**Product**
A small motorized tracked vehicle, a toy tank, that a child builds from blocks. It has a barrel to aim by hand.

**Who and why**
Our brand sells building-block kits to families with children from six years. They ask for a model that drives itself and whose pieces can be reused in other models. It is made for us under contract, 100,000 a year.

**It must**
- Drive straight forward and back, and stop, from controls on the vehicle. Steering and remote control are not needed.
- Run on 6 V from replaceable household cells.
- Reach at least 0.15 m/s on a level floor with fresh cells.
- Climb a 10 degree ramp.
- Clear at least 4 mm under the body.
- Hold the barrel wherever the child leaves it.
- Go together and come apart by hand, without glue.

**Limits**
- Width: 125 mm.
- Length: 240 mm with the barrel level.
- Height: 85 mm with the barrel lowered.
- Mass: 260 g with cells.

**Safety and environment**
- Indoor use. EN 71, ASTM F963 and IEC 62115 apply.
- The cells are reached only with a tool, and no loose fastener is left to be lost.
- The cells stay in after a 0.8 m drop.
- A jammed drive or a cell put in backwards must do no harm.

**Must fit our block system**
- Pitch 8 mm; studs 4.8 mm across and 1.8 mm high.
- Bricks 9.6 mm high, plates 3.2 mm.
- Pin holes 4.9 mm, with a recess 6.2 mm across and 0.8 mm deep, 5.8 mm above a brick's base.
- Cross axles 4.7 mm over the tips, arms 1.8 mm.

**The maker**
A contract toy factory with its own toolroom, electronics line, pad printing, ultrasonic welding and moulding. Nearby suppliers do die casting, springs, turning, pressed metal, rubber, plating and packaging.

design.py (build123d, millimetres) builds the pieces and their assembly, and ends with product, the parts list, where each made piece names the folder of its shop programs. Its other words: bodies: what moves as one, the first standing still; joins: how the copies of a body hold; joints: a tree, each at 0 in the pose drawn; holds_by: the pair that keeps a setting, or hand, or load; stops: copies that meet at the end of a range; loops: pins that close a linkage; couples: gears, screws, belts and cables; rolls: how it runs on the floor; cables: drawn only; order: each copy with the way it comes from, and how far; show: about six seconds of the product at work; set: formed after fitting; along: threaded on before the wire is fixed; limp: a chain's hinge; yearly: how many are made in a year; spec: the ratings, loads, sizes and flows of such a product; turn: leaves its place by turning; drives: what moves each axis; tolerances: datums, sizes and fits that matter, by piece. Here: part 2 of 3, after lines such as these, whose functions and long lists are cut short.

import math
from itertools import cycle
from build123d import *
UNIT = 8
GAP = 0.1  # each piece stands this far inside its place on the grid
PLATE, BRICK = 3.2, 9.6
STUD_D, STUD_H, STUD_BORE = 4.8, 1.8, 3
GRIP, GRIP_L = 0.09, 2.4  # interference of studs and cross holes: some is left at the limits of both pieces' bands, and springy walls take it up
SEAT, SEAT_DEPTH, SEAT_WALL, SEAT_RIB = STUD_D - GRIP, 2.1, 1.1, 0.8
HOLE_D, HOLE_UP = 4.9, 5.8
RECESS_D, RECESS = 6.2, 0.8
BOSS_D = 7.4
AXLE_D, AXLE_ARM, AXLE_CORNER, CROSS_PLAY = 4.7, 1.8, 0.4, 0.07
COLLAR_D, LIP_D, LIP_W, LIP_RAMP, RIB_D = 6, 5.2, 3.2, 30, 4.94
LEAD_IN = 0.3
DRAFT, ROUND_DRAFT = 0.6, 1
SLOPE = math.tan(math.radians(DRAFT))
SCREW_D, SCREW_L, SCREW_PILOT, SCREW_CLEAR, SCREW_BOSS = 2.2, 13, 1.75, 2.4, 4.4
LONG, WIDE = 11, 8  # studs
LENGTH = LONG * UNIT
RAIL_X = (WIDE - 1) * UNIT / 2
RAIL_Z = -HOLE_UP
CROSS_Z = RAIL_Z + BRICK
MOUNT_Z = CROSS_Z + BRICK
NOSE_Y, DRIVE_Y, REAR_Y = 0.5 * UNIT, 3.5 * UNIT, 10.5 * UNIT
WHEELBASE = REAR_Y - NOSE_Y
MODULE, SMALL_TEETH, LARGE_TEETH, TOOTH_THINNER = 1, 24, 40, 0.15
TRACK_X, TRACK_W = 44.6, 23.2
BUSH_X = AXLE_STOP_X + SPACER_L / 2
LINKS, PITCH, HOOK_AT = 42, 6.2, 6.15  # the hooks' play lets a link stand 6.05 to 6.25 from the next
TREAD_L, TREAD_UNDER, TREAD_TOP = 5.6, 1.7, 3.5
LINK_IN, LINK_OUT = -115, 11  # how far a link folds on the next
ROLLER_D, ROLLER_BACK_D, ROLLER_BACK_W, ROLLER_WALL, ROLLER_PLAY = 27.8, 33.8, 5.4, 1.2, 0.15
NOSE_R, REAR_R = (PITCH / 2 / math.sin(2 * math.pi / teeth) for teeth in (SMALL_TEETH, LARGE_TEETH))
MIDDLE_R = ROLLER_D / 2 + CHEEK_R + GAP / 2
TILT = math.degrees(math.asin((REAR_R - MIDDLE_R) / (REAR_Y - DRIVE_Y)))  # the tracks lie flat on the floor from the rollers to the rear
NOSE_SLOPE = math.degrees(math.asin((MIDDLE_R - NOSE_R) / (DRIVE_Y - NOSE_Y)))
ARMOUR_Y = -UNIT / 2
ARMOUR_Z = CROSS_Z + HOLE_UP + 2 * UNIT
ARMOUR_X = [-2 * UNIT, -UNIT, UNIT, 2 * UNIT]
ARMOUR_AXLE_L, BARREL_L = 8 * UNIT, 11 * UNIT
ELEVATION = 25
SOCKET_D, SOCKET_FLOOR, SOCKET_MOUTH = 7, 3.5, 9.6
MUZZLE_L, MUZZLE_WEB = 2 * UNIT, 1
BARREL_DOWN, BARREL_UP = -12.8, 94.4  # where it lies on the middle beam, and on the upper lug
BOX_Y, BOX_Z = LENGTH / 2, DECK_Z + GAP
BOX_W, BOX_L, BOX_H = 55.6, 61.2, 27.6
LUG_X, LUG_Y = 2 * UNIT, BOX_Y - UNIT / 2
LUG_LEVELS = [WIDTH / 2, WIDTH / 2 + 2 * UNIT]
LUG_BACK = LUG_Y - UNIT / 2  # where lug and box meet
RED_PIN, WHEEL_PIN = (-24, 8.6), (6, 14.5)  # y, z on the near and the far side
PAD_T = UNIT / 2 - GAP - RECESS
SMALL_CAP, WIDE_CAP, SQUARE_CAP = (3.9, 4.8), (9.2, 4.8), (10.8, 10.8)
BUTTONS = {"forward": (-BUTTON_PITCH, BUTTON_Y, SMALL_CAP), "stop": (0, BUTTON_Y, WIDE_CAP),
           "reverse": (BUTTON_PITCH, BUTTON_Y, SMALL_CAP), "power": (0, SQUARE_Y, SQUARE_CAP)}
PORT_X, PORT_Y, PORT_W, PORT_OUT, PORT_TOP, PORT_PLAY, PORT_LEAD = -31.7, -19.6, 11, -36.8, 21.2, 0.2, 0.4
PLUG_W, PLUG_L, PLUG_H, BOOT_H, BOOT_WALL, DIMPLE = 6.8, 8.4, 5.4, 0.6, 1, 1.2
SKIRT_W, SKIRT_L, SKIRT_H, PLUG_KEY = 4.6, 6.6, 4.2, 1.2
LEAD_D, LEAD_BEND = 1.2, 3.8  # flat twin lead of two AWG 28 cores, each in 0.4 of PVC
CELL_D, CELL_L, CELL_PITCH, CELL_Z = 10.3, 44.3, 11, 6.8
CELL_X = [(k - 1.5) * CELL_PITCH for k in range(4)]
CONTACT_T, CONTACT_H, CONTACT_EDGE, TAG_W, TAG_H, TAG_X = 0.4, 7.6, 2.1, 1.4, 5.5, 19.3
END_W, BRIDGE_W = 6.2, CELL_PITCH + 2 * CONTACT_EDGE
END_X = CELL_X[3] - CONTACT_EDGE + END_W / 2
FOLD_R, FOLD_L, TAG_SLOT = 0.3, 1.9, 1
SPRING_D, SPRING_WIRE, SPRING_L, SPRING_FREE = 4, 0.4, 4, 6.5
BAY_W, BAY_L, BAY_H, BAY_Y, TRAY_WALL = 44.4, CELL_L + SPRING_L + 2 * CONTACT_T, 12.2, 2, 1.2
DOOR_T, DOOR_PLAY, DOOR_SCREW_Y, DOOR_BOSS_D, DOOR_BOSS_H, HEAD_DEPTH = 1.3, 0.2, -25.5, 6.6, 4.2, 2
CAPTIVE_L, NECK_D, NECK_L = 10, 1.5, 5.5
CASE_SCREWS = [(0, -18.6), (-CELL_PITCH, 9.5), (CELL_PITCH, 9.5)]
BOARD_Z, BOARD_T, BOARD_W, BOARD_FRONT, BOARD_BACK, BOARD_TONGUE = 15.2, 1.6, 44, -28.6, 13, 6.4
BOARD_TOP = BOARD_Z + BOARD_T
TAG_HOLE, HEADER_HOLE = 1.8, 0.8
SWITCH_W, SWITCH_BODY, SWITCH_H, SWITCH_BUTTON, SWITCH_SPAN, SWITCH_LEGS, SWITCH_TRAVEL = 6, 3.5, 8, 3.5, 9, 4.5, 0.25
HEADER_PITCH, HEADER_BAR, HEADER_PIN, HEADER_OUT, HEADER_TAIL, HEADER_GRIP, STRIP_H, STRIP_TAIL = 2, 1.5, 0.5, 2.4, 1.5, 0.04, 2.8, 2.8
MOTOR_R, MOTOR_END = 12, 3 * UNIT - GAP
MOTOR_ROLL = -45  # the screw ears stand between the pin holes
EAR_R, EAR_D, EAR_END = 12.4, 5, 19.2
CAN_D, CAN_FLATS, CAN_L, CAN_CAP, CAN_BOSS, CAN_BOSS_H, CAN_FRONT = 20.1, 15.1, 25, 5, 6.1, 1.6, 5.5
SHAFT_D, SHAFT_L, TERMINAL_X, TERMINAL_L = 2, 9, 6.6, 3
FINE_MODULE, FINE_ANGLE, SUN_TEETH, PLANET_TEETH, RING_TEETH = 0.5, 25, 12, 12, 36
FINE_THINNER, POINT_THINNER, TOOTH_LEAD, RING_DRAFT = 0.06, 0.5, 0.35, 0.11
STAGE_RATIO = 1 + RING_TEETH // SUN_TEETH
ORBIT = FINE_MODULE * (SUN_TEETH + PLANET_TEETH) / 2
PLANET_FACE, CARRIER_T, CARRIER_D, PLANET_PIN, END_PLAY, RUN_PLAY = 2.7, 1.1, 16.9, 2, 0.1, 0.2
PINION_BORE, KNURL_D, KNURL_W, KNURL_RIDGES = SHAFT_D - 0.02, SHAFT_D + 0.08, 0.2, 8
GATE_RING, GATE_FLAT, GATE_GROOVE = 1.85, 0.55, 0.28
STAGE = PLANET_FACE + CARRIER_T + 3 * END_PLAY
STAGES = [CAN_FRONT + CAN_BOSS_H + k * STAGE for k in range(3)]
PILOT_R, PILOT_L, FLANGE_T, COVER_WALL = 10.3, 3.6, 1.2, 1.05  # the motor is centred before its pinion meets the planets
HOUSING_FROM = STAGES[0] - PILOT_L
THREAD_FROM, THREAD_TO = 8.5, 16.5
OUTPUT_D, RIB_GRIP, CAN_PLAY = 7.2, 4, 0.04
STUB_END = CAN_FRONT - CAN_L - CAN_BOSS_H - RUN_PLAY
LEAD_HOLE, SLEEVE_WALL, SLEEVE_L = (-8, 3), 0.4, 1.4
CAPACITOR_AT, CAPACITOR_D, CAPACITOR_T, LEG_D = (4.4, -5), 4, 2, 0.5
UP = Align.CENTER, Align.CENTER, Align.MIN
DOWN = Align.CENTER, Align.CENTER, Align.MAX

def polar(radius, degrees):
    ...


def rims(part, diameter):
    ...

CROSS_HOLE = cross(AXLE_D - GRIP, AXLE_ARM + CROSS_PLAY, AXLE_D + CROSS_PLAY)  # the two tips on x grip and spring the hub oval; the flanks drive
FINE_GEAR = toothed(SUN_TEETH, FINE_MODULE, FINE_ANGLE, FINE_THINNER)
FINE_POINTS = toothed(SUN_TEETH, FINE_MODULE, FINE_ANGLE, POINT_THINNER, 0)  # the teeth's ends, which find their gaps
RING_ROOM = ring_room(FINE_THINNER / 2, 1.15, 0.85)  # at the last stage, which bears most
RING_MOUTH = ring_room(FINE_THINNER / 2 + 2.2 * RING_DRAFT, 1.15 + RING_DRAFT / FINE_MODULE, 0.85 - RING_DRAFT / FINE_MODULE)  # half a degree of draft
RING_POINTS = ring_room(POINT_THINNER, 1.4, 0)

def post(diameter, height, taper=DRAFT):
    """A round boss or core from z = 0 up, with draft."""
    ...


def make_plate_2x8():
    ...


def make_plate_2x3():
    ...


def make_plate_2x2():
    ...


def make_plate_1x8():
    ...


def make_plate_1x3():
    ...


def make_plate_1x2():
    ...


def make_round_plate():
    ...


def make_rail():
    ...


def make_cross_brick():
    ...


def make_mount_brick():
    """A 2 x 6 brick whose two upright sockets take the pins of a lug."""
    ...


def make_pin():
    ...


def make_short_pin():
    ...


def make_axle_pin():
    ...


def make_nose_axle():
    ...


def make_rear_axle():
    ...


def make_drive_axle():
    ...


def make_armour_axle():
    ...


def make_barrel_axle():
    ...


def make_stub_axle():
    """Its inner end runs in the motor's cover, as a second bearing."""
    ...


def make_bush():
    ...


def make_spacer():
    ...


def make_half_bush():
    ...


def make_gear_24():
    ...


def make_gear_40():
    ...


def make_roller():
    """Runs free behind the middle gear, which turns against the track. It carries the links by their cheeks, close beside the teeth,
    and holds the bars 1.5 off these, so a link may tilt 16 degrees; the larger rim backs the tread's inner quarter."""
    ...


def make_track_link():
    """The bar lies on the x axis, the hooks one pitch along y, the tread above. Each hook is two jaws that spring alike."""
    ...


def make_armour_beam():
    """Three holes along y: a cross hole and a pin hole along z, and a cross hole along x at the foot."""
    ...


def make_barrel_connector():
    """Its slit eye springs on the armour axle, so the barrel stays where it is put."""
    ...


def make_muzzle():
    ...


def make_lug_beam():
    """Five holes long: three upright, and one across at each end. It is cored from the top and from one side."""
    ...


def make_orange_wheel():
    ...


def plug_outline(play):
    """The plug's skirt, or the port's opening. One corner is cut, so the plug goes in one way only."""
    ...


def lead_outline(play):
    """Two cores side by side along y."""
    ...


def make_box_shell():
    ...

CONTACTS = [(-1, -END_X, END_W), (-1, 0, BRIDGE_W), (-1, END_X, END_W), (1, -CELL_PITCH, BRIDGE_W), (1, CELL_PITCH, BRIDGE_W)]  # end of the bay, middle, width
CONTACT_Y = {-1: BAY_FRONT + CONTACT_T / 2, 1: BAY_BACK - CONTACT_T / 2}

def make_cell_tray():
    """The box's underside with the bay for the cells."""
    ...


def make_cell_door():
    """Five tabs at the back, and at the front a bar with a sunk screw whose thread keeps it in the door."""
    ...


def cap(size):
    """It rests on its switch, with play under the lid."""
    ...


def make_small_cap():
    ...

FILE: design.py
def make_wide_cap():
    return cap(WIDE_CAP)


def make_square_cap():
    return cap(SQUARE_CAP)


def contact_outline(wide, tags=(), high=0):
    """Corners and their radii. The plate hangs from y = 0, and its tags rise through the bay's roof."""
    rising = [(x + side * TAG_W / 2, y, 0.2) for x in tags for side, y in ((1, 0), (1, high), (-1, high), (-1, 0))]
    return [(-wide / 2, -CONTACT_H, 1.5), (wide / 2, -CONTACT_H, 1.5), (wide / 2, 0, 0.3), *rising, (-wide / 2, 0, 0.3)]


def contact(corners):
    with BuildPart() as part:
        with BuildSketch() as outline:
            Polygon(*[(x, y) for x, y, _ in corners], align=None)
            for x, y, radius in corners:
                fillet(outline.vertices().sort_by_distance((x, y, 0))[0], radius)
        extrude(amount=CONTACT_T / 2, both=True)
    return part.part


BRIDGE_TAGS = (CELL_PITCH / 2, -CELL_PITCH / 2)
BRIDGE_BLANK = contact_outline(BRIDGE_W, BRIDGE_TAGS, TRAY_WALL + FOLD_L + CONTACT_T / 2)
END_OUTLINE = contact_outline(END_W, [TAG_X - END_X], TAG_H)


def make_bridge_contact():
    """Its two tags are folded over the bay's roof after fitting."""
    plate = contact(contact_outline(BRIDGE_W))
    with BuildPart() as part:
        add(plate)
        with BuildSketch(*[Plane.ZY.offset(x) for x in BRIDGE_TAGS]) as fold:
            Polygon((-CONTACT_T / 2, 0), (CONTACT_T / 2, 0), (CONTACT_T / 2, TRAY_WALL), (CONTACT_T / 2 + FOLD_L, TRAY_WALL),
                    (CONTACT_T / 2 + FOLD_L, TRAY_WALL + CONTACT_T), (-CONTACT_T / 2, TRAY_WALL + CONTACT_T), align=None)
            fillet(fold.vertices().sort_by_distance((0, TRAY_WALL, 0))[0], FOLD_R)
            fillet(fold.vertices().sort_by_distance((-CONTACT_T, TRAY_WALL + CONTACT_T, 0))[0], FOLD_R + CONTACT_T)
        extrude(amount=TAG_W / 2, both=True)
    return part.part


def make_end_contact():
    return contact(END_OUTLINE)


def make_contact_spring():
    with BuildPart() as part:
        Cylinder(SPRING_D / 2, SPRING_L, align=UP)
        Cylinder(SPRING_D / 2 - SPRING_WIRE, SPRING_L, align=UP, mode=Mode.SUBTRACT)
    return part.part


BOARD_TIP = PORT_X - 3.2
BOARD_OUTLINE = [(BOARD_W / 2, BOARD_FRONT), (BOARD_W / 2, BOARD_BACK), (-BOARD_W / 2, BOARD_BACK), (-BOARD_W / 2, PORT_Y + BOARD_TONGUE / 2),
                 (BOARD_TIP, PORT_Y + BOARD_TONGUE / 2), (BOARD_TIP, PORT_Y - BOARD_TONGUE / 2), (-BOARD_W / 2, PORT_Y - BOARD_TONGUE / 2), (-BOARD_W / 2, BOARD_FRONT)]
BOARD_CORNER = 1


def make_board():
    with BuildPart() as part:
        with BuildSketch() as outline:
            Polygon(*BOARD_OUTLINE, align=None)
            fillet(outline.vertices(), BOARD_CORNER)
            with Locations(*CASE_SCREWS):
                Circle(SCREW_CLEAR / 2, mode=Mode.SUBTRACT)
            with Locations((-TAG_X, CONTACT_Y[-1]), (TAG_X, CONTACT_Y[-1])):
                Circle(TAG_HOLE / 2, mode=Mode.SUBTRACT)
            with Locations((PORT_X, PORT_Y)), GridLocations(0, HEADER_PITCH, 1, 2):
                Circle(HEADER_HOLE / 2, mode=Mode.SUBTRACT)
        extrude(amount=BOARD_T)
    return part.part


def lead_end(length):
    """The lead from between the pins' tails upward; a core is soldered along each."""
    with BuildPart() as part:
        extrude(Plane.XY.offset(LEAD_IN) * lead_outline(0), length)
    return part.part


def make_plug():
    """Moulded over the pins and the lead's end, which it relieves. Its shoulder, at z = 0, rests on the port; its skirt shrouds the pins."""
    pins, lead = make_plug_pins(), lead_end(2 * PLUG_H)
    skirt, tip = (Plane.XY.offset(PORT_LEAD - SKIRT_H - down) * plug_outline(-down) for down in (0, PORT_LEAD - GAP))
    with BuildPart() as part:
        with BuildSketch(Plane.XZ):
            with Locations((0, PLUG_H / 2)):
                RectangleRounded(PLUG_W, PLUG_H, 0.2)
        extrude(amount=PLUG_L / 2, both=True, taper=DRAFT)
        loft([Plane.XY.offset(PLUG_H - GAP) * lead_outline(BOOT_WALL + GAP), Plane.XY.offset(PLUG_H + BOOT_H) * lead_outline(BOOT_WALL)], ruled=True)
        extrude(skirt, SKIRT_H)
        loft([tip, skirt], ruled=True)
        with BuildSketch(Plane.XZ.offset(PLUG_L / 2), Plane.XZ.offset(-PLUG_L / 2)):  # dimples for the fingers
            with Locations((0, PLUG_H / 2)), GridLocations(PLUG_W / 2, 0, 2, 1):
                RectangleRounded(DIMPLE, DIMPLE, 0.3)
        extrude(amount=DIMPLE / 2, both=True, mode=Mode.SUBTRACT)
        with BuildSketch(Plane.XY.offset(-HEADER_BAR)):
            Rectangle(HEADER_PITCH + LEAD_IN, 2 * HEADER_PITCH + LEAD_IN)
        extrude(amount=-SKIRT_H, taper=-3 * ROUND_DRAFT, mode=Mode.SUBTRACT)
        add([pins, lead], mode=Mode.SUBTRACT)
    return part.part


# ---- Motor unit

EARS = [(0, -EAR_R), (0, EAR_R)]
MOTOR_PINS = [polar(UNIT, -MOTOR_ROLL + 90 * k) for k in range(4)]
LEAD_INLET = Pos(*LEAD_HOLE, -MOTOR_END) * Rot(0, 0, -MOTOR_ROLL - 90)  # its y lies along the chassis


def cover_room():
    with BuildPart() as room:
        with Locations(Plane.YX.offset(-HOUSING_FROM)):
            add(post(2 * (MOTOR_R - COVER_WALL), HOUSING_FROM + MOTOR_END - FLANGE_T))
    return room.part


def make_motor_cover():
    """A cup over the motor's can, with a flute for each screw."""
    room, inlet, deep = cover_room(), lead_outline(GAP), HOUSING_FROM + MOTOR_END
    floor, can_end = FLANGE_T - MOTOR_END, CAN_FRONT - CAN_L
    with BuildPart() as part:
        with Locations(Plane.YX.offset(-HOUSING_FROM)):
            add(post(2 * MOTOR_R, deep))
        with BuildSketch(Plane.XY.offset(HOUSING_FROM)):
            SlotCenterToCenter(2 * EAR_R, EAR_D, rotation=90)
        extrude(amount=-FLANGE_T, taper=1.5 * ROUND_DRAFT)
        add(room, mode=Mode.SUBTRACT)
        with BuildPart():  # the flutes' backs, and ribs on the can's flats
            with Locations(*[Pos(x, y, HOUSING_FROM) * Rot(180, 0, 0) for x, y in EARS]):
                add(post(EAR_D + 1.8, deep - FLANGE_T / 2, -DRAFT))
            with BuildSketch(Plane.XY.offset(can_end + CAN_CAP + RIB_GRIP)):
                with GridLocations(6, CAN_FLATS + 4 + CAN_PLAY, 2, 2):
                    Rectangle(1, 4)
            extrude(amount=floor - can_end - CAN_CAP - RIB_GRIP, taper=-DRAFT)
            with Locations(Plane.YX.offset(-HOUSING_FROM)):
                add(post(2 * MOTOR_R - COVER_WALL, deep), mode=Mode.INTERSECT)
        with Locations(*[Pos(x, y, HOUSING_FROM - FLANGE_T) * Rot(180, 0, 0) for x, y in EARS]):
            add(post(SCREW_BOSS + GAP, deep, -DRAFT), mode=Mode.SUBTRACT)
        with Locations(*[(x, y, HOUSING_FROM) for x, y in EARS]):
            Cylinder(SCREW_CLEAR / 2, 2 * FLANGE_T, mode=Mode.SUBTRACT)
        with Locations((0, 0, floor)):  # seat for the can's end, and behind it the bearing of the stub axle
            add(post(CAN_BOSS + 2.2, can_end - floor))
        with Locations((0, 0, STUB_END + GAP)):
            add(post(CAN_BOSS + GAP, CAN_L, -DRAFT), mode=Mode.SUBTRACT)
        with Locations((0, 0, -MOTOR_END)):
            Cylinder(HOLE_D / 2, MOTOR_END, align=UP, mode=Mode.SUBTRACT)
        with Locations(*[(x, y, -MOTOR_END) for x, y in MOTOR_PINS[::2]]):
            Cylinder(BOSS_D / 2 - GAP, PAD_T - GAP, align=UP)
            Cylinder(HOLE_D / 2, PAD_T, align=UP, mode=Mode.SUBTRACT)
            Cylinder(RECESS_D / 2, RECESS, align=UP, mode=Mode.SUBTRACT)
        extrude(LEAD_INLET * inlet, FLANGE_T, mode=Mode.SUBTRACT)
    return part.part


def make_motor_plate():
    """Centres the motor in the housing and keeps the first planets in; alike both ways up."""
    with BuildPart() as part:
        with Locations((0, 0, CAN_FRONT)):
            Cylinder(PILOT_R - GAP / 2, CAN_BOSS_H, align=UP)
            Cylinder((CAN_BOSS + GAP) / 2, CAN_BOSS_H, align=UP, mode=Mode.SUBTRACT)
        chamfer(part.edges().filter_by(GeomType.CIRCLE), LEAD_IN)
        with Locations((PILOT_R - GATE_FLAT, 0, 0)):  # a flat takes the gate
            Box(UNIT, UNIT, 2 * MOTOR_END, align=(Align.MIN, Align.CENTER, Align.CENTER), mode=Mode.SUBTRACT)
    return part.part


def lip_windows(side):
    """Room for the lips of two pins, open to one side."""
    with BuildSketch(Plane.XY.offset(MOTOR_END + GAP - PAD_T)) as windows:
        with Locations(*[(x + side * UNIT / 2, y) for x, y in MOTOR_PINS if x * side > 0]):
            SlotCenterToCenter(UNIT, LIP_D + GAP)
    return windows.sketch


def make_gear_housing():
    """Ring gear of all three stages, so that each planet goes into mesh in view; output bearing, and four pin holes on the grid."""
    teeth_end = STAGES[2] + STAGE - CARRIER_T / 2
    points, mouth, ring = Pos(0, 0, STAGES[0]) * RING_POINTS, Pos(0, 0, STAGES[0] + TOOTH_LEAD) * RING_MOUTH, Pos(0, 0, teeth_end) * RING_ROOM
    with BuildPart() as part:
        with Locations((0, 0, HOUSING_FROM)):
            add(post(2 * MOTOR_R, MOTOR_END - HOUSING_FROM))
            fillet(part.faces().sort_by(Axis.Z)[-1].edges(), LEAD_IN)
            with BuildSketch(Plane.XY.offset(HOUSING_FROM)):
                SlotCenterToCenter(2 * EAR_R, EAR_D, rotation=90)
            extrude(amount=EAR_END - HOUSING_FROM, taper=1.5 * ROUND_DRAFT)
        with Locations((0, 0, HOUSING_FROM)):
            Cone(PILOT_R + 0.7 * GAP, PILOT_R, PILOT_L, align=UP, mode=Mode.SUBTRACT)
            Cone(PILOT_R + LEAD_IN, PILOT_R, LEAD_IN, align=UP, mode=Mode.SUBTRACT)
        with Locations((0, 0, teeth_end)):
            Cone(CARRIER_D / 2 + 1.2 * GAP, CARRIER_D / 2 + GAP, CARRIER_T / 2, align=UP, mode=Mode.SUBTRACT)
        loft([points, mouth, ring], ruled=True, mode=Mode.SUBTRACT)
        with Locations(*[(x, y, HOUSING_FROM) for x, y in EARS]):
            Cone(SCREW_CLEAR / 2, SCREW_CLEAR / 2 - GAP / 2, THREAD_FROM - HOUSING_FROM, align=UP, mode=Mode.SUBTRACT)
            Cylinder(SCREW_PILOT / 2, THREAD_TO - HOUSING_FROM, align=UP, mode=Mode.SUBTRACT)
        Cylinder((OUTPUT_D + RUN_PLAY) / 2, MOTOR_END, align=UP, mode=Mode.SUBTRACT)
        with Locations(*[(x, y, MOTOR_END) for x, y in MOTOR_PINS]):
            Cylinder(HOLE_D / 2, PAD_T, align=DOWN, mode=Mode.SUBTRACT)
            Cylinder(RECESS_D / 2, RECESS, align=DOWN, mode=Mode.SUBTRACT)
        for side in (-1, 1):
            extrude(lip_windows(side), -RECESS, mode=Mode.SUBTRACT)
    return part.part


def fine_teeth(face, both_ends):
    """Teeth from z = 0 up, pointed where they slide into mesh."""
    start = TOOTH_LEAD * both_ends
    with BuildPart() as part:
        extrude(Plane.XY.offset(start) * FINE_GEAR, face - TOOTH_LEAD - start)
        loft([Plane.XY.offset(face - TOOTH_LEAD) * FINE_GEAR, Plane.XY.offset(face) * FINE_POINTS], ruled=True)
        if both_ends:
            loft([FINE_POINTS, Plane.XY.offset(start) * FINE_GEAR], ruled=True)
    return part.part


def fine_gear(bore):
    teeth = fine_teeth(PLANET_FACE, both_ends=True)
    with BuildPart() as part:
        add(teeth)
        Cylinder(bore / 2, PLANET_FACE, align=UP, mode=Mode.SUBTRACT)
        chamfer(rims(part, bore), 0.2)
    return part.part


def make_pinion():
    return fine_gear(PINION_BORE)


def make_planet():
    return fine_gear(PLANET_PIN + RUN_PLAY)


def carrier_disc():
    """The disc from z = 0 up, with the three pins of its planets below."""
    with BuildPart() as part:
        with PolarLocations(ORBIT, 3):
            Cylinder(PLANET_PIN / 2, PLANET_FACE + END_PLAY, align=DOWN)
        chamfer(part.edges().group_by(Axis.Z)[0], LEAD_IN)
        Cylinder(CARRIER_D / 2, CARRIER_T, align=UP)
        with Locations((GATE_FLAT - CARRIER_D / 2, 0, 0)):  # the flat and the grooves clear the marks of the gates
            Box(UNIT, UNIT, UNIT, align=(Align.MAX, Align.CENTER, Align.CENTER), mode=Mode.SUBTRACT)
        with BuildSketch():
            with Locations((0, 0), *[polar(ORBIT, 120 * k) for k in range(3)]):
                Circle(GATE_RING + GATE_FLAT + 2 * GAP)
            with PolarLocations(ORBIT, 3):
                Circle(GATE_RING - GATE_FLAT, mode=Mode.SUBTRACT)
        extrude(amount=GATE_GROOVE, mode=Mode.SUBTRACT)
    return part.part


def make_carrier():
    """Carries one stage's planets and the next stage's sun."""
    disc, sun = carrier_disc(), fine_teeth(PLANET_FACE + 2 * END_PLAY, both_ends=False)
    with BuildPart() as part:
        add(disc)
        with Locations((0, 0, CARRIER_T)):
            add(sun)
        Cylinder((SHAFT_D + RUN_PLAY) / 2, STAGE, align=UP, mode=Mode.SUBTRACT)
    return part.part


CARRIER_Z = [stage + PLANET_FACE + 2 * END_PLAY for stage in STAGES]
SOCKET_WEB = CARRIER_T


def make_output_carrier():
    """Its hub takes a standard cross axle."""
    disc, high = carrier_disc(), MOTOR_END - CARRIER_Z[2]
    with BuildPart() as part:
        add(disc)
        Cone(OUTPUT_D / 2, OUTPUT_D / 2 - high * SLOPE, high, align=UP)  # the hub tapers as much as the axle's grip swells it, and keeps its running play
        chamfer(part.faces().sort_by(Axis.Z)[-1].edges(), LEAD_IN)
        extrude(Pos(0, 0, SOCKET_WEB) * Rot(0, 0, -MOTOR_ROLL) * CROSS_HOLE, high, mode=Mode.SUBTRACT)
    return part.part


# ---- Bought parts

def make_dc_motor():
    with BuildPart() as part:
        for inset, top, length in ((0, 0, CAN_L - CAN_CAP), (1, CAN_CAP - CAN_L, CAN_CAP)):
            with BuildSketch(Plane.XY.offset(top)):
                Circle((CAN_D - inset) / 2)
                Rectangle(CAN_D, CAN_FLATS - inset, mode=Mode.INTERSECT)
            extrude(amount=-length)
        fillet(part.faces().sort_by(Axis.Z)[-1].edges(), 0.9)
        Cylinder(CAN_BOSS / 2, CAN_BOSS_H, align=UP)
        Cylinder(SHAFT_D / 2 + 0.02, 2 * CAN_BOSS_H + 2, mode=Mode.SUBTRACT)
        with Locations((0, 0, -CAN_L)):
            Cylinder(CAN_BOSS / 2, TERMINAL_L / 2, align=DOWN)
            with GridLocations(2 * TERMINAL_X, 0, 2, 1):
                Box(0.4, 2, TERMINAL_L, align=DOWN)
    return part.part


def make_dc_motor_shaft():
    with BuildPart() as part:
        with Locations((0, 0, SHAFT_L)):
            Cylinder(SHAFT_D / 2, SHAFT_L + CAN_BOSS_H + 0.9, align=DOWN)
        chamfer(part.edges().group_by(Axis.Z)[-1], 0.2)
        with BuildSketch(Plane.XY.offset(CAN_BOSS_H + END_PLAY)):  # a straight knurl bites into the pinion
            with PolarLocations(SHAFT_D / 2, KNURL_RIDGES):
                Rectangle(KNURL_W, KNURL_W)
            Circle(KNURL_D / 2, mode=Mode.INTERSECT)
        extrude(amount=PLANET_FACE)
    return part.part


def make_capacitor():
    with BuildPart() as part:
        Cylinder(CAPACITOR_D / 2, CAPACITOR_T, align=DOWN)
        fillet(part.edges().filter_by(GeomType.CIRCLE), 0.7)
    return part.part


def screw_with(shank):
    """A cross-recessed pan head on this shank, given as radius and height from the tip up."""
    with BuildPart() as part:
        with BuildSketch(Plane.XZ):
            Polygon((0, shank[0][1]), *shank, (2.1, 0), (2.1, 1.06), (1.4, 1.83), (0, 1.83), align=None)
        revolve(axis=Axis.Z)
        with Locations((0, 0, 1.83)):
            Box(2.2, 0.5, 1, align=DOWN, mode=Mode.SUBTRACT)
            Box(0.5, 2.2, 1, align=DOWN, mode=Mode.SUBTRACT)
    return part.part


def make_screw():
    return screw_with([(0.2, -SCREW_L), (SCREW_D / 2, 1.76 - SCREW_L), (SCREW_D / 2, 0)])


def make_door_screw():
    return screw_with([(NECK_D / 2, -CAPTIVE_L), (SCREW_D / 2, LEAD_IN - CAPTIVE_L), (SCREW_D / 2, -NECK_L), (NECK_D / 2, -NECK_L), (NECK_D / 2, 0)])


def make_lead_sleeve():
    outside, inside = lead_outline(SLEEVE_WALL), lead_outline(0)
    with BuildPart() as part:
        extrude(outside, SLEEVE_L)
        extrude(inside, SLEEVE_L, mode=Mode.SUBTRACT)
    return part.part


def make_cell():
    with BuildPart() as part:
        Cylinder(CELL_D / 2, CELL_L - 1.2, align=UP)
        chamfer(part.edges().filter_by(GeomType.CIRCLE), 0.4)
        Cylinder(1.85, CELL_L, align=UP)
    return part.part


def make_switch():
    with BuildPart() as part:
        Box(SWITCH_W, SWITCH_W, SWITCH_BODY, align=UP)
        with GridLocations(0, SWITCH_LEGS, 1, 2):
            Box(SWITCH_SPAN, 0.7, 0.3, align=UP)
        with Locations((0, 0, SWITCH_BODY)):
            Cylinder(SWITCH_BUTTON / 2 + GAP, 2 * (0.8 + SWITCH_TRAVEL), mode=Mode.SUBTRACT)
    return part.part


def make_switch_button():
    with BuildPart() as part:
        with Locations((0, 0, SWITCH_H)):
            Cylinder(SWITCH_BUTTON / 2, SWITCH_H - SWITCH_BODY + 0.8, align=DOWN)
        chamfer(part.faces().sort_by(Axis.Z)[-1].edges(), 0.15)
    return part.part


def make_plug_pins():
    with BuildPart() as part:
        Box(HEADER_PITCH, 2 * HEADER_PITCH, HEADER_BAR, align=DOWN)
        with Locations((0, 0, -HEADER_BAR - HEADER_OUT)), GridLocations(0, HEADER_PITCH, 1, 2):
            Box(HEADER_PIN, HEADER_PIN, HEADER_OUT + HEADER_BAR + HEADER_TAIL, align=UP)
    return part.part


def make_motor_socket():
    with BuildPart() as part:
        Box(HEADER_PITCH, 2 * HEADER_PITCH, STRIP_H, align=UP)
        with GridLocations(0, HEADER_PITCH, 1, 2):
            Box(HEADER_PIN, HEADER_PIN, STRIP_TAIL, align=DOWN)
        with Locations((0, 0, STRIP_H)), GridLocations(0, HEADER_PITCH, 1, 2):
            Box(HEADER_PIN - HEADER_GRIP, HEADER_PIN - HEADER_GRIP, HEADER_OUT + GAP, align=DOWN, mode=Mode.SUBTRACT)
    return part.part


# ---- The track's path, on the floor's axes about the nose axle

REAR_CENTRE = polar(WHEELBASE, TILT)
NOSE_PHASE = 180 / SMALL_TEETH  # the nose gears stand half a tooth on from the middle gears
LINK_TURN = 720 / SMALL_TEETH  # of the nose axle, for one link
WRAPS = [(NOSE_Y, NOSE_R, 270 - NOSE_SLOPE, 90 + NOSE_SLOPE), (DRIVE_Y, MIDDLE_R, 90 + NOSE_SLOPE, 90 + TILT),
         (REAR_Y, REAR_R, 90 + TILT, -90 - TILT), (DRIVE_Y, MIDDLE_R, -90 - TILT, -90 - NOSE_SLOPE)]  # axle, radius, from and to which angle


def track_point(along, ride):
    """A point of the bars' path, from the foot of the nose sprocket up round it, back over the roller, round the rear and under the roller."""
    def rim(y, radius, angle):
        return Vector(polar(y - NOSE_Y, TILT)) + Vector(polar(radius + ride, angle + TILT))

    for (y, radius, start, end), following in cycle(zip(WRAPS, WRAPS[1:] + WRAPS[:1])):
        arc, run = (radius + ride) * math.radians(start - end), rim(*following[:3]) - rim(y, radius, end)
        if along < arc:
            return rim(y, radius, start - math.degrees(along / (radius + ride)))
        if along < arc + run.length:
            return rim(y, radius, end) + run.normalized() * (along - arc)
        along -= arc + run.length


def track_bars(ride, turn):
    """One bar after the other, a pitch apart, when they ride so far outside the sprockets' polygons and the nose axle has turned so far."""
    along = (NOSE_R + ride) * math.radians(90 - NOSE_SLOPE - NOSE_PHASE - turn)
    bars = [track_point(along, ride)]
    for _ in range(LINKS):
        step = PITCH
        for _ in range(4):
            step *= PITCH / (track_point(along + step, ride) - bars[-1]).length
        along += step
        bars.append(track_point(along, ride))
    return bars


def closed_track(turn):
    """The bars, riding with the slack that closes the loop."""
    ride = 0
    for _ in range(8):
        bars = track_bars(ride, turn)
        ride += (bars[-1] - bars[0]).dot((bars[1] - bars[-2]).normalized()) / (2 * math.pi)
    return track_bars(ride, turn)[:LINKS]


def link_angles(bars):
    return [math.degrees(math.atan2((b - a).Y, (b - a).X)) for a, b in zip(bars, bars[1:] + bars[:1])]


def link_bends(bars):
    angles = link_angles(bars)
    return [math.remainder(angles[k] - angles[k - 1], 360) for k in range(LINKS)]


FIRST_LINK, SHOW_LINKS, SHOW_STEPS = 25, 9, 4
TRACK_POSES = [closed_track(LINK_TURN * k / SHOW_STEPS) for k in range(SHOW_STEPS)]


def bars_at(step):
    """The bars from the first link on, after so many steps forward."""
    links, phase = divmod(step, SHOW_STEPS)
    return [TRACK_POSES[phase][(FIRST_LINK - links + k) % LINKS] for k in range(LINKS)]


BARS = bars_at(0)
NOSE_HEIGHT = TREAD_TOP - min(bar.Y for bar in BARS)
LINK_ANGLES, LINK_BENDS = link_angles(BARS), link_bends(BARS)
LAST_BAR = max(BARS, key=lambda bar: bar.X) - Vector(REAR_CENTRE)
REAR_PHASE = math.remainder(math.degrees(math.atan2(LAST_BAR.Y, LAST_BAR.X)) - TILT, 360 / LARGE_TEETH)

# ---- Places
CHASSIS = Pos(0, 0, NOSE_HEIGHT) * Rot(TILT, 0, 0) * Pos(0, -NOSE_Y, 0)
BOX = CHASSIS * Pos(0, BOX_Y, BOX_Z)
Z_ACROSS, X_BACK, X_UP, Z_BACK = Location(Plane.YZ), Rot(0, 0, 90), Rot(0, -90, 0), Rot(-90, 0, 0)
NOSE = CHASSIS * Pos(0, NOSE_Y, 0) * Rot(NOSE_PHASE, 0, 0)
DRIVE = CHASSIS * Pos(0, DRIVE_Y, 0)
REAR = CHASSIS * Pos(0, REAR_Y, 0) * Rot(REAR_PHASE, 0, 0)
MOTOR = DRIVE * Rot(MOTOR_ROLL, 0, 0) * Z_ACROSS
ARMOUR = CHASSIS * Pos(0, ARMOUR_Y, ARMOUR_Z)
BARREL = ARMOUR * Rot(-ELEVATION, 0, 0) * Rot(0, 0, -90)
PLUG = BOX * Pos(PORT_X, PORT_Y, PORT_TOP)
SIDES = (-1, 1)  # far and near, or front and rear
ENDS = [Rot(0, 0, 0), Rot(0, 0, 180)]
MIDDLE = CHASSIS * Pos(0, LENGTH / 2, 0)
LINK_PLACES = [Pos(side * TRACK_X, bar.X, NOSE_HEIGHT + bar.Y) * Rot(angle, 0, 0) for side in SIDES for bar, angle in zip(BARS, LINK_ANGLES)]
PLANETS = [MOTOR * Pos(*polar(ORBIT, 120 * k), stage + END_PLAY) for stage in STAGES for k in range(3)]
CELLS = [BOX * Pos(x, BAY_Y, CELL_Z) * ENDS[k % 2] * Pos(0, CONTACT_T - BAY_L / 2, 0) * Z_BACK for k, x in enumerate(CELL_X)]
SWITCHES = [BOX * Pos(x, y, BOARD_TOP) for x, y, _ in BUTTONS.values()]


def on(x, y, z):
    return CHASSIS * Pos(x, y, z)


if __name__ == "__main__":
    pin, short_pin, axle_pin, full_bush, half_bush = make_pin(), make_short_pin(), make_axle_pin(), make_bush(), make_half_bush()
    plate_2x3, plate_1x3, rail, cross_brick, mount_brick = make_plate_2x3(), make_plate_1x3(), make_rail(), make_cross_brick(), make_mount_brick()
    gear_24, gear_40, link, beam, lug = make_gear_24(), make_gear_40(), make_track_link(), make_armour_beam(), make_lug_beam()
    planet, carrier, screw, cell, spring, roller = make_planet(), make_carrier(), make_screw(), make_cell(), make_contact_spring(), make_roller()
    bridge, end_contact, switch, switch_button, small_cap = make_bridge_contact(), make_end_contact(), make_switch(), make_switch_button(), make_small_cap()
    spacer, last_row, caps = make_spacer(), LENGTH - UNIT / 2, [place * Pos(0, 0, SWITCH_H) for place in SWITCHES]
    assembly = Compound(children=[
        *[on(side * RAIL_X, LENGTH / 2, RAIL_Z) * X_BACK * rail for side in SIDES],  # Rail
        on(0, UNIT, RAIL_Z - 2 * PLATE) * make_plate_2x8(),  # White plate 2x8-1
        on(-3 * UNIT, UNIT, RAIL_Z - PLATE) * make_plate_2x2(),  # Blue plate 2x2-1
        on(-0.5 * UNIT, UNIT, RAIL_Z - PLATE) * plate_2x3,  # Blue plate 2x3-1
        on(2.5 * UNIT, UNIT, RAIL_Z - PLATE) * plate_2x3,  # White plate 2x3-1
        on(0, last_row, RAIL_Z - 2 * PLATE) * make_plate_1x8(),  # White plate 1x8-1
        on(-3 * UNIT, last_row, RAIL_Z - PLATE) * make_plate_1x2(),  # Blue plate 1x2-1
        on(-0.5 * UNIT, last_row, RAIL_Z - PLATE) * plate_1x3,  # Blue plate 1x3-1
        on(2.5 * UNIT, last_row, RAIL_Z - PLATE) * plate_1x3,  # White plate 1x3-1
        *[on(0, (row + 0.5) * UNIT, CROSS_Z) * cross_brick for row in (0, 1, LONG - 2, LONG - 1)],  # Cross brick
        *[MIDDLE * end * Pos(0, UNIT - LENGTH / 2, MOUNT_Z) * mount_brick for end in ENDS],  # Mount brick
        on(RAIL_X, last_row - UNIT, MOUNT_Z) * make_round_plate(),  # Red round plate-1
        *[on(side * 3 * UNIT, y, CROSS_Z + HOLE_UP) * X_BACK * pin for y in (UNIT, LENGTH - UNIT) for side in SIDES],  # Blue pin
        MOTOR * make_gear_housing(),  # Gear housing-1
        MOTOR * make_motor_plate(),  # Motor plate-1
        MOTOR * make_motor_cover(),  # Motor cover-1
        MOTOR * Pos(0, 0, CAN_FRONT) * make_dc_motor(),  # DC motor-1
        MOTOR * Pos(0, 0, CAN_FRONT) * make_dc_motor_shaft(),  # DC motor shaft-1
        MOTOR * Pos(*CAPACITOR_AT, CAN_FRONT - CAN_L) * make_capacitor(),  # Suppression capacitor-1
        MOTOR * LEAD_INLET * Pos(0, 0, FLANGE_T) * make_lead_sleeve(),  # Lead sleeve-1
        MOTOR * Pos(0, 0, STAGES[0] + END_PLAY) * make_pinion(),  # Pinion-1

        *[place * Rot(0, 0, 180 / PLANET_TEETH) * planet for place in PLANETS],  # Planet
        *[MOTOR * Pos(0, 0, z) * carrier for z in CARRIER_Z[:2]],  # Carrier
        MOTOR * Pos(0, 0, CARRIER_Z[2]) * make_output_carrier(),  # Output carrier-1
        *[MOTOR * Pos(x, y, HOUSING_FROM - FLANGE_T) * Rot(180, 0, 0) * screw for x, y in EARS],  # Screw
        *[DRIVE * end * Pos(MOTOR_END + GAP, y, 0) * short_pin for end in ENDS for y in (-UNIT, UNIT)],  # Grey short pin
        DRIVE * make_drive_axle(),  # Drive axle-1
        DRIVE * ENDS[1] * make_stub_axle(),  # Stub axle-1
        NOSE * make_nose_axle(),  # Nose axle-1
        REAR * make_rear_axle(),  # Rear axle-1
        *[place * Pos(side * BUSH_X, 0, 0) * spacer for place in (NOSE, REAR) for side in SIDES],  # Grey bush
        *[DRIVE * end * Pos(BUSH_X, 0, 0) * Z_ACROSS * roller for end in ENDS[::-1]],  # Track roller
        *[NOSE * Pos(side * TRACK_X, 0, 0) * Z_ACROSS * gear_24 for side in SIDES],  # Nose sprocket
        *[DRIVE * Pos(side * TRACK_X, 0, 0) * Z_ACROSS * gear_24 for side in SIDES],  # Middle gear
        *[REAR * Pos(side * TRACK_X, 0, 0) * Z_ACROSS * gear_40 for side in SIDES],  # Rear sprocket
        *[place * link for place in LINK_PLACES],  # Track link
        ARMOUR * make_armour_axle(),  # Armour axle-1
        *[ARMOUR * Pos(x, 0, -UNIT) * Z_ACROSS * beam for x in ARMOUR_X],  # Armour beam
        ARMOUR * Pos(0, 0, -2 * UNIT) * Z_ACROSS * beam,  # Armour beam-5
        *[ARMOUR * Pos(x, UNIT / 2, -2 * UNIT) * X_BACK * axle_pin for x in ARMOUR_X],  # Axle pin
        ARMOUR * Pos(-UNIT / 2, 0, -UNIT) * ENDS[1] * axle_pin,  # Axle pin-5
        *[ARMOUR * Pos(side * 2.75 * UNIT, 0, 0) * half_bush for side in SIDES],  # Half bush
        *[ARMOUR * Pos(side * 3.5 * UNIT, 0, 0) * Rot(90, 0, 0) * full_bush for side in SIDES],  # Red bush
        BARREL * Rot(90, 0, 0) * make_barrel_connector(),  # Barrel connector-1
        BARREL * Pos(SOCKET_FLOOR + BARREL_L / 2 - GAP, 0, 0) * make_barrel_axle(),  # Barrel axle-1
        BARREL * Pos(SOCKET_FLOOR + BARREL_L - 2 * GAP + MUZZLE_WEB / 2, 0, 0) * make_muzzle(),  # Muzzle-1
        BOX * make_box_shell(),  # Box shell-1
        BOX * make_cell_tray(),  # Cell tray-1
        BOX * make_cell_door(),  # Cell door-1
        BOX * Pos(0, 0, BOARD_Z) * make_board(),  # Board-1
        *[place * switch for place in SWITCHES],  # Tactile switch
        *[place * switch_button for place in SWITCHES],  # Tactile switch button
        *[place * small_cap for place in caps[::2]],  # Direction button
        caps[1] * make_wide_cap(),  # Stop button-1
        caps[3] * make_square_cap(),  # Power button-1
        *[BOX * Pos(x, CONTACT_Y[end], BAY_H) * ENDS[x < 0] * Rot(90, 0, 0) * end_contact for end, x, wide in CONTACTS if wide == END_W],  # End contact
        *[BOX * Pos(x, CONTACT_Y[end], BAY_H) * ENDS[end < 0] * Rot(90, 0, 0) * bridge for end, x, wide in CONTACTS if wide == BRIDGE_W],  # Bridge contact
        *[place * spring for place in CELLS],  # Contact spring
        *[place * Pos(0, 0, SPRING_L) * cell for place in CELLS],  # Cell
        *[BOX * Pos(x, y, BAY_H) * Rot(180, 0, 0) * screw for x, y in CASE_SCREWS],  # Screw
        BOX * Pos(0, DOOR_SCREW_Y, HEAD_DEPTH) * Rot(180, 0, 0) * make_door_screw(),  # Door screw-1
        BOX * Pos(PORT_X, PORT_Y, BOARD_TOP) * make_motor_socket(),  # Motor socket-1
        PLUG * make_plug_pins(),  # Plug contacts-1
        PLUG * make_plug(),  # Plug-1
        *[BOX * end * Pos(0, -LUG_Y, z) * Rot(0, turn, 0) * lug for end in ENDS for z, turn in zip(LUG_LEVELS, (180, 0))],  # Lug beam
        *[BOX * end * Pos(x, -LUG_BACK, z) * X_BACK * pin for end in ENDS for z in LUG_LEVELS for x in (-LUG_X, LUG_X)],  # Blue pin
        *[BOX * end * Pos(x, -LUG_Y, -GAP / 2) * X_UP * pin for end in ENDS for x in (-UNIT, UNIT)],  # Black pin
        BOX * Pos(BOX_W / 2, *RED_PIN) * short_pin,  # Red short pin-1
        BOX * Pos(-BOX_W / 2, *WHEEL_PIN) * ENDS[1] * short_pin,  # Grey short pin-5
        BOX * Pos(-BOX_W / 2 - UNIT / 2, *WHEEL_PIN) * Z_ACROSS * make_orange_wheel(),  # Orange wheel-1
    ])


def names(piece, *numbers):
    return [f"{piece}-{n}" for n in numbers]


def point(place, x=0, y=0, z=0):
    return list((place * Pos(x, y, z)).position)


def way(place, x, y, z):
    return list((place * Pos(x, y, z)).position - place.position)


def moulded(folder, material, colour):
    return {"folder": folder, "material": material, "finish": f"{colour} plastic"}


def put(copies, direction=None, travel=20):
    step = {"put": [copies] if isinstance(copies, str) else copies}
    return step | {"from": direction, "travel": travel} if direction else step


def joined(how, first, *others):
    return [[first, other, how] for other in others]


def hinge(name, place, carried_by="frame"):
    return {"name": name, "type": "hinge", "on": carried_by, "moves": name, "at": point(place), "axis": NEAR}


def wire(diameter, colour, *route):
    return {"d": diameter, "finish": f"{colour} plastic", "through": [["frame", point(place, *at), way(place, *heading)] for place, at, heading in route]}


NAVY, WHITE, GREY, DARK, BLACK = "#1b2648", "#e8e6df", "#a9aeb2", "#4d4f4e", "#1a1a1a"
RED, YELLOW, BLUE, ORANGE, GREEN = "#c4201c", "#e8c01c", "#1556b4", "#b05a32", "#c3cba6"
POM = "acetal (POM)"
NEAR, FAR = [1, 0, 0], [-1, 0, 0]
ABOVE, BELOW, FRONT, BACK = (way(CHASSIS, *v) for v in ((0, 0, 1), (0, 0, -1), (0, -1, 0), (0, 1, 0)))
TRACKS = [names("Track link", *range(first, first + LINKS)) for first in (1, LINKS + 1)]
TRACK_JOINTS = ["far track", "near track"]
LINK_BODIES = [f"link {n + 1}" if n % LINKS else TRACK_JOINTS[n // LINKS] for n in range(2 * LINKS)]
CAPS = ["Direction button-1", "Stop button-1", "Direction button-2", "Power button-1"]
CARRIERS = ["first carrier", "second carrier", "drive"]
SUNS = [("rotor", "Pinion-1"), ("first carrier", "Carrier-1"), ("second carrier", "Carrier-2")]
MOTOR_NAME, SWITCH_NAME = "small brushed DC motor 130, 6 V, 12500 rpm, knurled shaft", "tactile switch 6 x 6 x 8, surface mount, 1.6 N"
SPRING_SEATS = ["End contact-1", "Bridge contact-2", "Bridge contact-1", "Bridge contact-3"]
LEAD_Y, LEAD_Z = BOX_Y + PORT_Y, (LEAD_HOLE[1] - LEAD_HOLE[0]) / math.sqrt(2)
PLUG_TOP, SLACK_X, SLACK_TOP, SLACK_FOOT, INLET_X = BOX_Z + PORT_TOP + PLUG_H + BOOT_H, -4, BOX_Z - 1.4, LEAD_Z + 2 * LEAD_BEND, -MOTOR_END - 0.5
SLACK_R = (SLACK_TOP - SLACK_FOOT) / 2
LEAD_WAY = [  # x, z and heading: over in a loop, down past the port, and folded between box and motor, so that the box lifts off with the plug in
    (PORT_X, BOX_Z + PORT_TOP + HEADER_TAIL / 2, 90), (PORT_X, PLUG_TOP, 90), (PORT_X - LEAD_BEND, PLUG_TOP + LEAD_BEND, 180),
    (PORT_X - 2 * LEAD_BEND, PLUG_TOP, 270), (PORT_X - 2 * LEAD_BEND, SLACK_TOP + LEAD_BEND, 270), (PORT_X - LEAD_BEND, SLACK_TOP, 0),
    (SLACK_X, SLACK_TOP, 0), (SLACK_X + SLACK_R, SLACK_FOOT + SLACK_R, 270), (SLACK_X, SLACK_FOOT, 180),
    (INLET_X, SLACK_FOOT, 180), (INLET_X - LEAD_BEND, LEAD_Z + LEAD_BEND, 270), (INLET_X, LEAD_Z, 0)]
TERMINAL_Z, WIRE_ROUND = CAN_FRONT - CAN_L - 0.7, CAN_BOSS / 2 + 1.9
CLOSE_BAND, TIP = [-0.04, 0.04], (AXLE_D - GRIP) / 2


def held(*points):
    """Round faces that grip: the moulds are tuned until these lie in the close band."""
    return {"features": [{"at": list(at), "size": CLOSE_BAND} for at in points]}


def clutch(long, wide, high):
    """The same for each stud of a brick or plate, and for the seat below it."""
    grid = [((k - (long - 1) / 2) * UNIT, (row - (wide - 1) / 2) * UNIT) for k in range(long) for row in range(wide)]
    return held(*[at for x, y in grid for at in ((x + STUD_D / 2, y, high + STUD_H / 2), (x, y + math.copysign(SEAT / 2, y), STUD_H / 2))])


def core(side, *inside):
    """One core of the twin lead, from its pin in the plug through the crimped sleeve to its terminal."""
    outside = [(CHASSIS, (x, LEAD_Y + side * LEAD_D / 2, z), (polar(1, heading)[0], 0, polar(1, heading)[1])) for x, z, heading in LEAD_WAY]
    return wire(LEAD_D, BLACK, *outside, (MOTOR * LEAD_INLET, (0, side * LEAD_D / 2, FLANGE_T + SLEEVE_L), (0, 0, 1)), *inside)


def driven(step):
    """The running gear after so many steps forward: each link goes on to its next place, and the rollers roll on the links' cheeks."""
    bars, turn = bars_at(step), LINK_TURN * step / SHOW_STEPS
    travel, bends, swing = PITCH * step / SHOW_STEPS, link_bends(bars), link_angles(bars)[0] - LINK_ANGLES[0]
    rolled = turn + math.degrees(travel / (ROLLER_D / 2))  # against their axles, which turn the other way
    links = {body: bends[n % LINKS] - LINK_BENDS[n % LINKS] if n % LINKS else swing for n, body in enumerate(LINK_BODIES)}
    return {joint: round(value, 3) for joint, value in ({"drive": -turn, "roll": travel, "far roller": rolled, "near roller": rolled} | links).items()}


def run(steps, button):
    return [{"move": driven(step) | {button: 0}, "seconds": 0.05, "steady": True} for step in steps]


LAST_STEP = SHOW_LINKS * SHOW_STEPS

product = {
    "name": "Motorized tracked building-block toy vehicle",
    "yearly": 100000,
    "pieces": {
        "Rail": moulded("rail", "ABS", NAVY),
        "Cross brick": moulded("cross_brick", "ABS", NAVY),
        "Mount brick": moulded("mount_brick", "ABS", NAVY),
        "White plate 2x8": moulded("plate_2x8", "ABS", WHITE),
        "White plate 2x3": moulded("plate_2x3", "ABS", WHITE),
        "White plate 1x8": moulded("plate_1x8", "ABS", WHITE),
        "White plate 1x3": moulded("plate_1x3", "ABS", WHITE),
        "Blue plate 2x3": moulded("plate_2x3", "ABS", NAVY),
        "Blue plate 2x2": moulded("plate_2x2", "ABS", NAVY),
        "Blue plate 1x3": moulded("plate_1x3", "ABS", NAVY),
        "Blue plate 1x2": moulded("plate_1x2", "ABS", NAVY),
        "Red round plate": moulded("round_plate", "ABS", RED),
        "Blue pin": moulded("pin", POM, BLUE),
        "Black pin": moulded("pin", POM, BLACK),
        "Red short pin": moulded("short_pin", POM, RED),
        "Grey short pin": moulded("short_pin", POM, DARK),
        "Axle pin": moulded("axle_pin", POM, YELLOW),
        "Nose axle": moulded("nose_axle", POM, WHITE),
        "Rear axle": moulded("rear_axle", POM, BLACK),
        "Drive axle": moulded("drive_axle", POM, BLACK),
        "Stub axle": moulded("stub_axle", POM, BLACK),
        "Armour axle": moulded("armour_axle", POM, RED),
        "Barrel axle": moulded("barrel_axle", POM, BLACK),
        "Grey bush": moulded("spacer", POM, DARK),
        "Red bush": moulded("bush", POM, RED),
        "Half bush": moulded("half_bush", POM, YELLOW),
        "Nose sprocket": moulded("gear_24", POM, BLACK),
        "Middle gear": moulded("gear_24", POM, BLACK),
        "Rear sprocket": moulded("gear_40", POM, GREY),
        "Track roller": moulded("roller", "PA6", BLACK),
        "Track link": moulded("track_link", POM, BLACK),
        "Armour beam": moulded("armour_beam", "ABS", RED),
        "Barrel connector": moulded("barrel_connector", POM, RED),
        "Muzzle": moulded("muzzle", "ABS", BLACK),
        "Lug beam": moulded("lug_beam", "ABS", GREY),
        "Orange wheel": moulded("orange_wheel", "ABS", ORANGE),
        "Box shell": moulded("box_shell", "ABS", GREY),
        "Cell tray": moulded("cell_tray", "ABS", GREY),
        "Cell door": moulded("cell_door", "PC", GREY),
        "Direction button": moulded("small_cap", "ABS", GREEN),
        "Stop button": moulded("wide_cap", "ABS", GREEN),
        "Power button": moulded("square_cap", "ABS", "#969a9c"),
        "Plug": moulded("plug", "PVC", DARK),
        "Motor cover": moulded("motor_cover", "ABS", GREY),
        "Motor plate": moulded("motor_plate", "PA6", "#85898b"),
        "Gear housing": moulded("gear_housing", "PA6", "#85898b"),
        "Pinion": moulded("pinion", POM, WHITE),
        "Planet": moulded("planet", POM, WHITE),
        "Carrier": moulded("carrier", POM, WHITE),
        "Output carrier": moulded("output_carrier", POM, WHITE),
        "End contact": {"folder": "end_contact", "material": "brass C260", "finish": "nickel"},
        "Bridge contact": {"folder": "bridge_contact", "material": "brass C260", "finish": "nickel", "set": True},
        "Contact spring": {"folder": "contact_spring", "material": "spring steel", "finish": "nickel"},
        "Board": {"folder": "board", "material": "FR4"},
        "DC motor": {"bought": MOTOR_NAME, "material": "steel", "finish": "zinc steel", "grams": 16.6},
        "DC motor shaft": {"bought": MOTOR_NAME, "material": "steel", "finish": "steel", "grams": 0.27},
        "Suppression capacitor": {"bought": "ceramic disc capacitor 100 nF 50 V", "material": "ceramic", "finish": "#c98a3a plastic", "grams": 0.1},
        "Tactile switch": {"bought": SWITCH_NAME, "material": "pa6", "finish": "black plastic", "grams": 0.25},
        "Tactile switch button": {"bought": SWITCH_NAME, "material": "pom", "finish": "grey plastic", "grams": 0.058},
        "Motor socket": {"bought": "pin header, female 1x2, 2 mm pitch, 2.8 mm high, 2 A", "material": "brass", "finish": "black plastic", "grams": 0.07},
        "Plug contacts": {"bought": "pin header 1x2, 2 mm pitch, straight, short tails, 2 A", "material": "brass", "finish": "black plastic", "grams": 0.06},
        "Lead sleeve": {"bought": "crimp sleeve for flat twin lead 1.2 x 2.4", "material": "brass", "finish": "brass", "grams": 0.04},
        "Cell": {"bought": "CELL AAA", "grams": 11.5},
        "Screw": {"bought": "TAPPING 2.2x13"},
        "Door screw": {"bought": "captive thread-forming pan-head screw 2.2 x 10 for plastics", "material": "steel", "finish": "zinc steel", "grams": 0.35,
                       "threads": [{"male": True, "d": SCREW_D, "pitch": -1, "from": [0, 0, -NECK_L], "to": [0, 0, -CAPTIVE_L]}]},
    },
    "bodies": {
        "frame": ["Rail-1"],
        "drive": ["Output carrier-1", "Drive axle-1", "Middle gear-2"],
        "nose": ["Nose axle-1", *names("Grey bush", 1, 2), *names("Nose sprocket", 1, 2)],
        "idler": ["Stub axle-1", "Middle gear-1"],
        "far roller": ["Track roller-1"],
        "near roller": ["Track roller-2"],
        "rear": ["Rear axle-1", *names("Grey bush", 3, 4), *names("Rear sprocket", 1, 2)],
        "rotor": ["DC motor shaft-1", "Pinion-1"],
        "first carrier": ["Carrier-1"],
        "second carrier": ["Carrier-2"],
        **{f"planet {n}": [f"Planet-{n}"] for n in range(1, 10)},
        **{body: [f"Track link-{n + 1}"] for n, body in enumerate(LINK_BODIES)},
        "barrel": ["Barrel connector-1", "Barrel axle-1", "Muzzle-1"],
        **{name: [CAPS[k], f"Tactile switch button-{k + 1}"] for k, name in enumerate(BUTTONS)},
    },
    "joins": [
        *joined("press", "White plate 2x8-1", "Blue plate 2x2-1", "Blue plate 2x3-1", "White plate 2x3-1"),
        *joined("press", "White plate 1x8-1", "Blue plate 1x2-1", "Blue plate 1x3-1", "White plate 1x3-1"),
        *joined("press", "Rail-1", "Blue plate 2x2-1", "Blue plate 1x2-1", *names("Cross brick", 1, 2, 3, 4)),
        *joined("press", "Rail-2", "White plate 2x3-1", "White plate 1x3-1", *names("Cross brick", 1, 2, 3, 4)),
        *joined("press", "Mount brick-1", *names("Cross brick", 1, 2)),
        *joined("press", "Mount brick-2", *names("Cross brick", 3, 4)),
        *joined("press", "Red round plate-1", "Cross brick-3"),
        *[[f"Blue pin-{2 * end + k}", f"Cross brick-{2 * end + row}", "snap"] for end in (0, 1) for k in (1, 2) for row in (1, 2)],
        *[[copy, part, "snap"] for copy in names("Grey short pin", 1, 2) for part in ("Gear housing-1", "Rail-2")],
        *[[copy, part, "snap"] for copy in names("Grey short pin", 3, 4) for part in ("Motor cover-1", "Rail-1")],
        *joined("press", "DC motor shaft-1", "Pinion-1"),
        *joined("solder", "DC motor-1", "Suppression capacitor-1"),
        *joined("press", "Drive axle-1", "Output carrier-1", "Middle gear-2"),
        *joined("press", "Stub axle-1", "Middle gear-1"),
        *joined("press", "Nose axle-1", *names("Grey bush", 1, 2), *names("Nose sprocket", 1, 2)),
        *joined("press", "Rear axle-1", *names("Grey bush", 3, 4), *names("Rear sprocket", 1, 2)),
        *[[track[k - 1], track[k], "snap"] for track in TRACKS for k in range(LINKS)],
        *joined("press", "Armour axle-1", *names("Armour beam", 1, 2, 3, 4), *names("Half bush", 1, 2), *names("Red bush", 1, 2)),
        *[[f"Axle pin-{n}", f"Armour beam-{n}", "press"] for n in range(1, 6)],
        *joined("snap", "Cross brick-1", *names("Axle pin", 1, 2, 3, 4)),
        *joined("snap", "Armour beam-2", "Axle pin-5"),  # a hand can swing the middle beam against the pin's friction ribs
        *joined("press", "Barrel axle-1", "Barrel connector-1", "Muzzle-1"),
        *[[copy, "Cell tray-1", "stake"] for copy in names("Bridge contact", 1, 2, 3)],
        *[[f"Contact spring-{k + 1}", seat, "solder"] for k, seat in enumerate(SPRING_SEATS)],
        *joined("solder", "Board-1", *names("End contact", 1, 2), *names("Tactile switch", 1, 2, 3, 4), "Motor socket-1"),
        *joined("overmould", "Plug-1", "Plug contacts-1"),
        *joined("press", "Plug contacts-1", "Motor socket-1"),  # the socket's springs grip the pins, and let go by hand
        *joined("snap", "Box shell-1", *names("Blue pin", *range(5, 13)), "Red short pin-1", "Grey short pin-5"),
        *[[f"Lug beam-{n}", f"Blue pin-{2 * n + k}", "snap"] for n in range(1, 5) for k in (3, 4)],
        *[[copy, part, "snap"] for copy in names("Black pin", 1, 2) for part in ("Lug beam-1", "Mount brick-1")],
        *[[copy, part, "snap"] for copy in names("Black pin", 3, 4) for part in ("Lug beam-3", "Mount brick-2")],
        *joined("snap", "Orange wheel-1", "Grey short pin-5"),  # a hand can turn it against the pin's friction ribs
    ],
    "joints": [
        hinge("drive", DRIVE * Pos(RAIL_X, 0, 0)),
        hinge("nose", NOSE),
        hinge("idler", DRIVE * Pos(-RAIL_X, 0, 0)),
        hinge("rear", REAR),
        hinge("far roller", DRIVE * Pos(-BUSH_X, 0, 0), "idler"),
        hinge("near roller", DRIVE * Pos(BUSH_X, 0, 0), "drive"),
        hinge("rotor", MOTOR * Pos(0, 0, CAN_FRONT)),
        hinge("first carrier", MOTOR * Pos(0, 0, CARRIER_Z[0])),
        hinge("second carrier", MOTOR * Pos(0, 0, CARRIER_Z[1])),
        *[hinge(f"planet {k + 1}", place, CARRIERS[k // 3]) for k, place in enumerate(PLANETS)],
        *[hinge(body, REAR * Pos(side * TRACK_X, 0, 0)) | {"limp": True, "range": [0, driven(LAST_STEP)[body]]} for side, body in zip(SIDES, TRACK_JOINTS)],
        *[hinge(body, LINK_PLACES[n], LINK_BODIES[n - 1]) | {"limp": True, "range": [end - LINK_BENDS[n % LINKS] for end in (LINK_IN, LINK_OUT)]}
          for n, body in enumerate(LINK_BODIES) if n % LINKS],
        hinge("barrel", ARMOUR) | {"axis": FAR, "range": [BARREL_DOWN - ELEVATION, BARREL_UP - ELEVATION], "holds_by": ["Barrel connector-1", "Armour axle-1"]},
        *[{"name": name, "type": "slide", "on": "frame", "moves": name, "at": point(place, z=SWITCH_H), "axis": BELOW, "range": [0, SWITCH_TRAVEL]}
          for name, place in zip(BUTTONS, SWITCHES)],
    ],
    "loops": [{"between": [LINK_BODIES[first + LINKS - 1], LINK_BODIES[first]], "at": point(LINK_PLACES[first]), "axis": NEAR} for first in (0, LINKS)],
    "stops": [
        {"joint": "barrel", "at": BARREL_DOWN - ELEVATION, "between": ["Barrel connector-1", "Armour beam-5"]},
        {"joint": "barrel", "at": BARREL_UP - ELEVATION, "between": ["Barrel axle-1", "Lug beam-2"]},
    ],
    "couples": [
        {"follows": "nose", "drive": "drive", "ratio": -1, "between": ["Nose sprocket-2", "Middle gear-2"]},
        {"follows": "idler", "drive": "nose", "ratio": -1, "between": ["Middle gear-1", "Nose sprocket-1"]},
        {"follows": "rear", "drive": "nose", "ratio": SMALL_TEETH / LARGE_TEETH, "between": ["Rear sprocket-2", "Nose sprocket-2"], "belt": TRACKS[1][0]},
        *[couple for stage in (2, 1, 0) for couple in (
            *[{"follows": f"planet {n}", "drive": CARRIERS[stage], "ratio": -RING_TEETH / PLANET_TEETH, "between": [f"Planet-{n}", "Gear housing-1"]}
              for n in range(3 * stage + 1, 3 * stage + 4)],
            {"follows": SUNS[stage][0], "drive": CARRIERS[stage], "ratio": STAGE_RATIO, "between": [SUNS[stage][1], f"Planet-{3 * stage + 1}"]})],
    ],
    "drives": [{"joint": "drive", "by": ["DC motor-1", "DC motor shaft-1"], "rated": 0.033, "peak": 0.095, "speed": 800}],
    "rolls": {"along": [0, -1, 0], "wheels": []},
    # Supply: four AAA cells in series, 6 V, 0.6 A at stall, through the contact plates and their tags to the board's diode and fuse.
    # A 7 V suppressor across the rail takes what the motor gives when the vehicle is pushed.
    # Logic: 3.3 V, 5 mA, from the board's regulator, for the controller that reads the four buttons soldered on the board.
    # Motor: 5.2 V and 0.27 A at rated load, 0.6 A at stall, from the board's H-bridge through the socket, the plug and the twin lead.
    # The controller switches the bridge off on the stop button, and when the bridge's shunt shows over 0.35 A for a second.
    "cables": [
        core(-1, (MOTOR, (-TERMINAL_X - 0.8, 0, TERMINAL_Z), (0.2, -1, 0))),
        core(1, *[(MOTOR, (*polar(WIRE_ROUND, angle), TERMINAL_Z), (*polar(1, angle - 90), 0)) for angle in (100, 70, 40)],
             (MOTOR, (TERMINAL_X - 0.8, 0.5, TERMINAL_Z), (0.4, -1, 0))),
        wire(LEG_D, BLACK,  # the capacitor's sleeved legs, one to each terminal
             (MOTOR, (CAPACITOR_AT[0] + 1.5, CAPACITOR_AT[1] + 1.4, TERMINAL_Z), (0.4, 1, 0)),
             (MOTOR, (TERMINAL_X + LEG_D, 0, TERMINAL_Z), (0, 1, 0))),
        wire(LEG_D, BLACK,
             (MOTOR, (CAPACITOR_AT[0] - 2.1, CAPACITOR_AT[1], TERMINAL_Z), (-1, 0, 0)),
             *[(MOTOR, (*polar(WIRE_ROUND, angle), TERMINAL_Z), (*polar(1, angle - 90), 0)) for angle in (255, 220)],
             (MOTOR, (LEG_D - TERMINAL_X, 0, TERMINAL_Z), (-0.3, 1, 0))),
    ],
    "order": [
        {"group": "plug", "steps": [put("Plug contacts-1"), put("Plug-1", ABOVE)]},  # moulded on the lead, whose other end then goes into the motor's cover
        {"group": "gear train", "steps": [
            put("Gear housing-1"),
            put("Output carrier-1", FAR), put(names("Planet", 7, 8, 9), FAR),
            put("Carrier-2", FAR), put(names("Planet", 4, 5, 6), FAR),
            put("Carrier-1", FAR), put(names("Planet", 1, 2, 3), FAR)]},
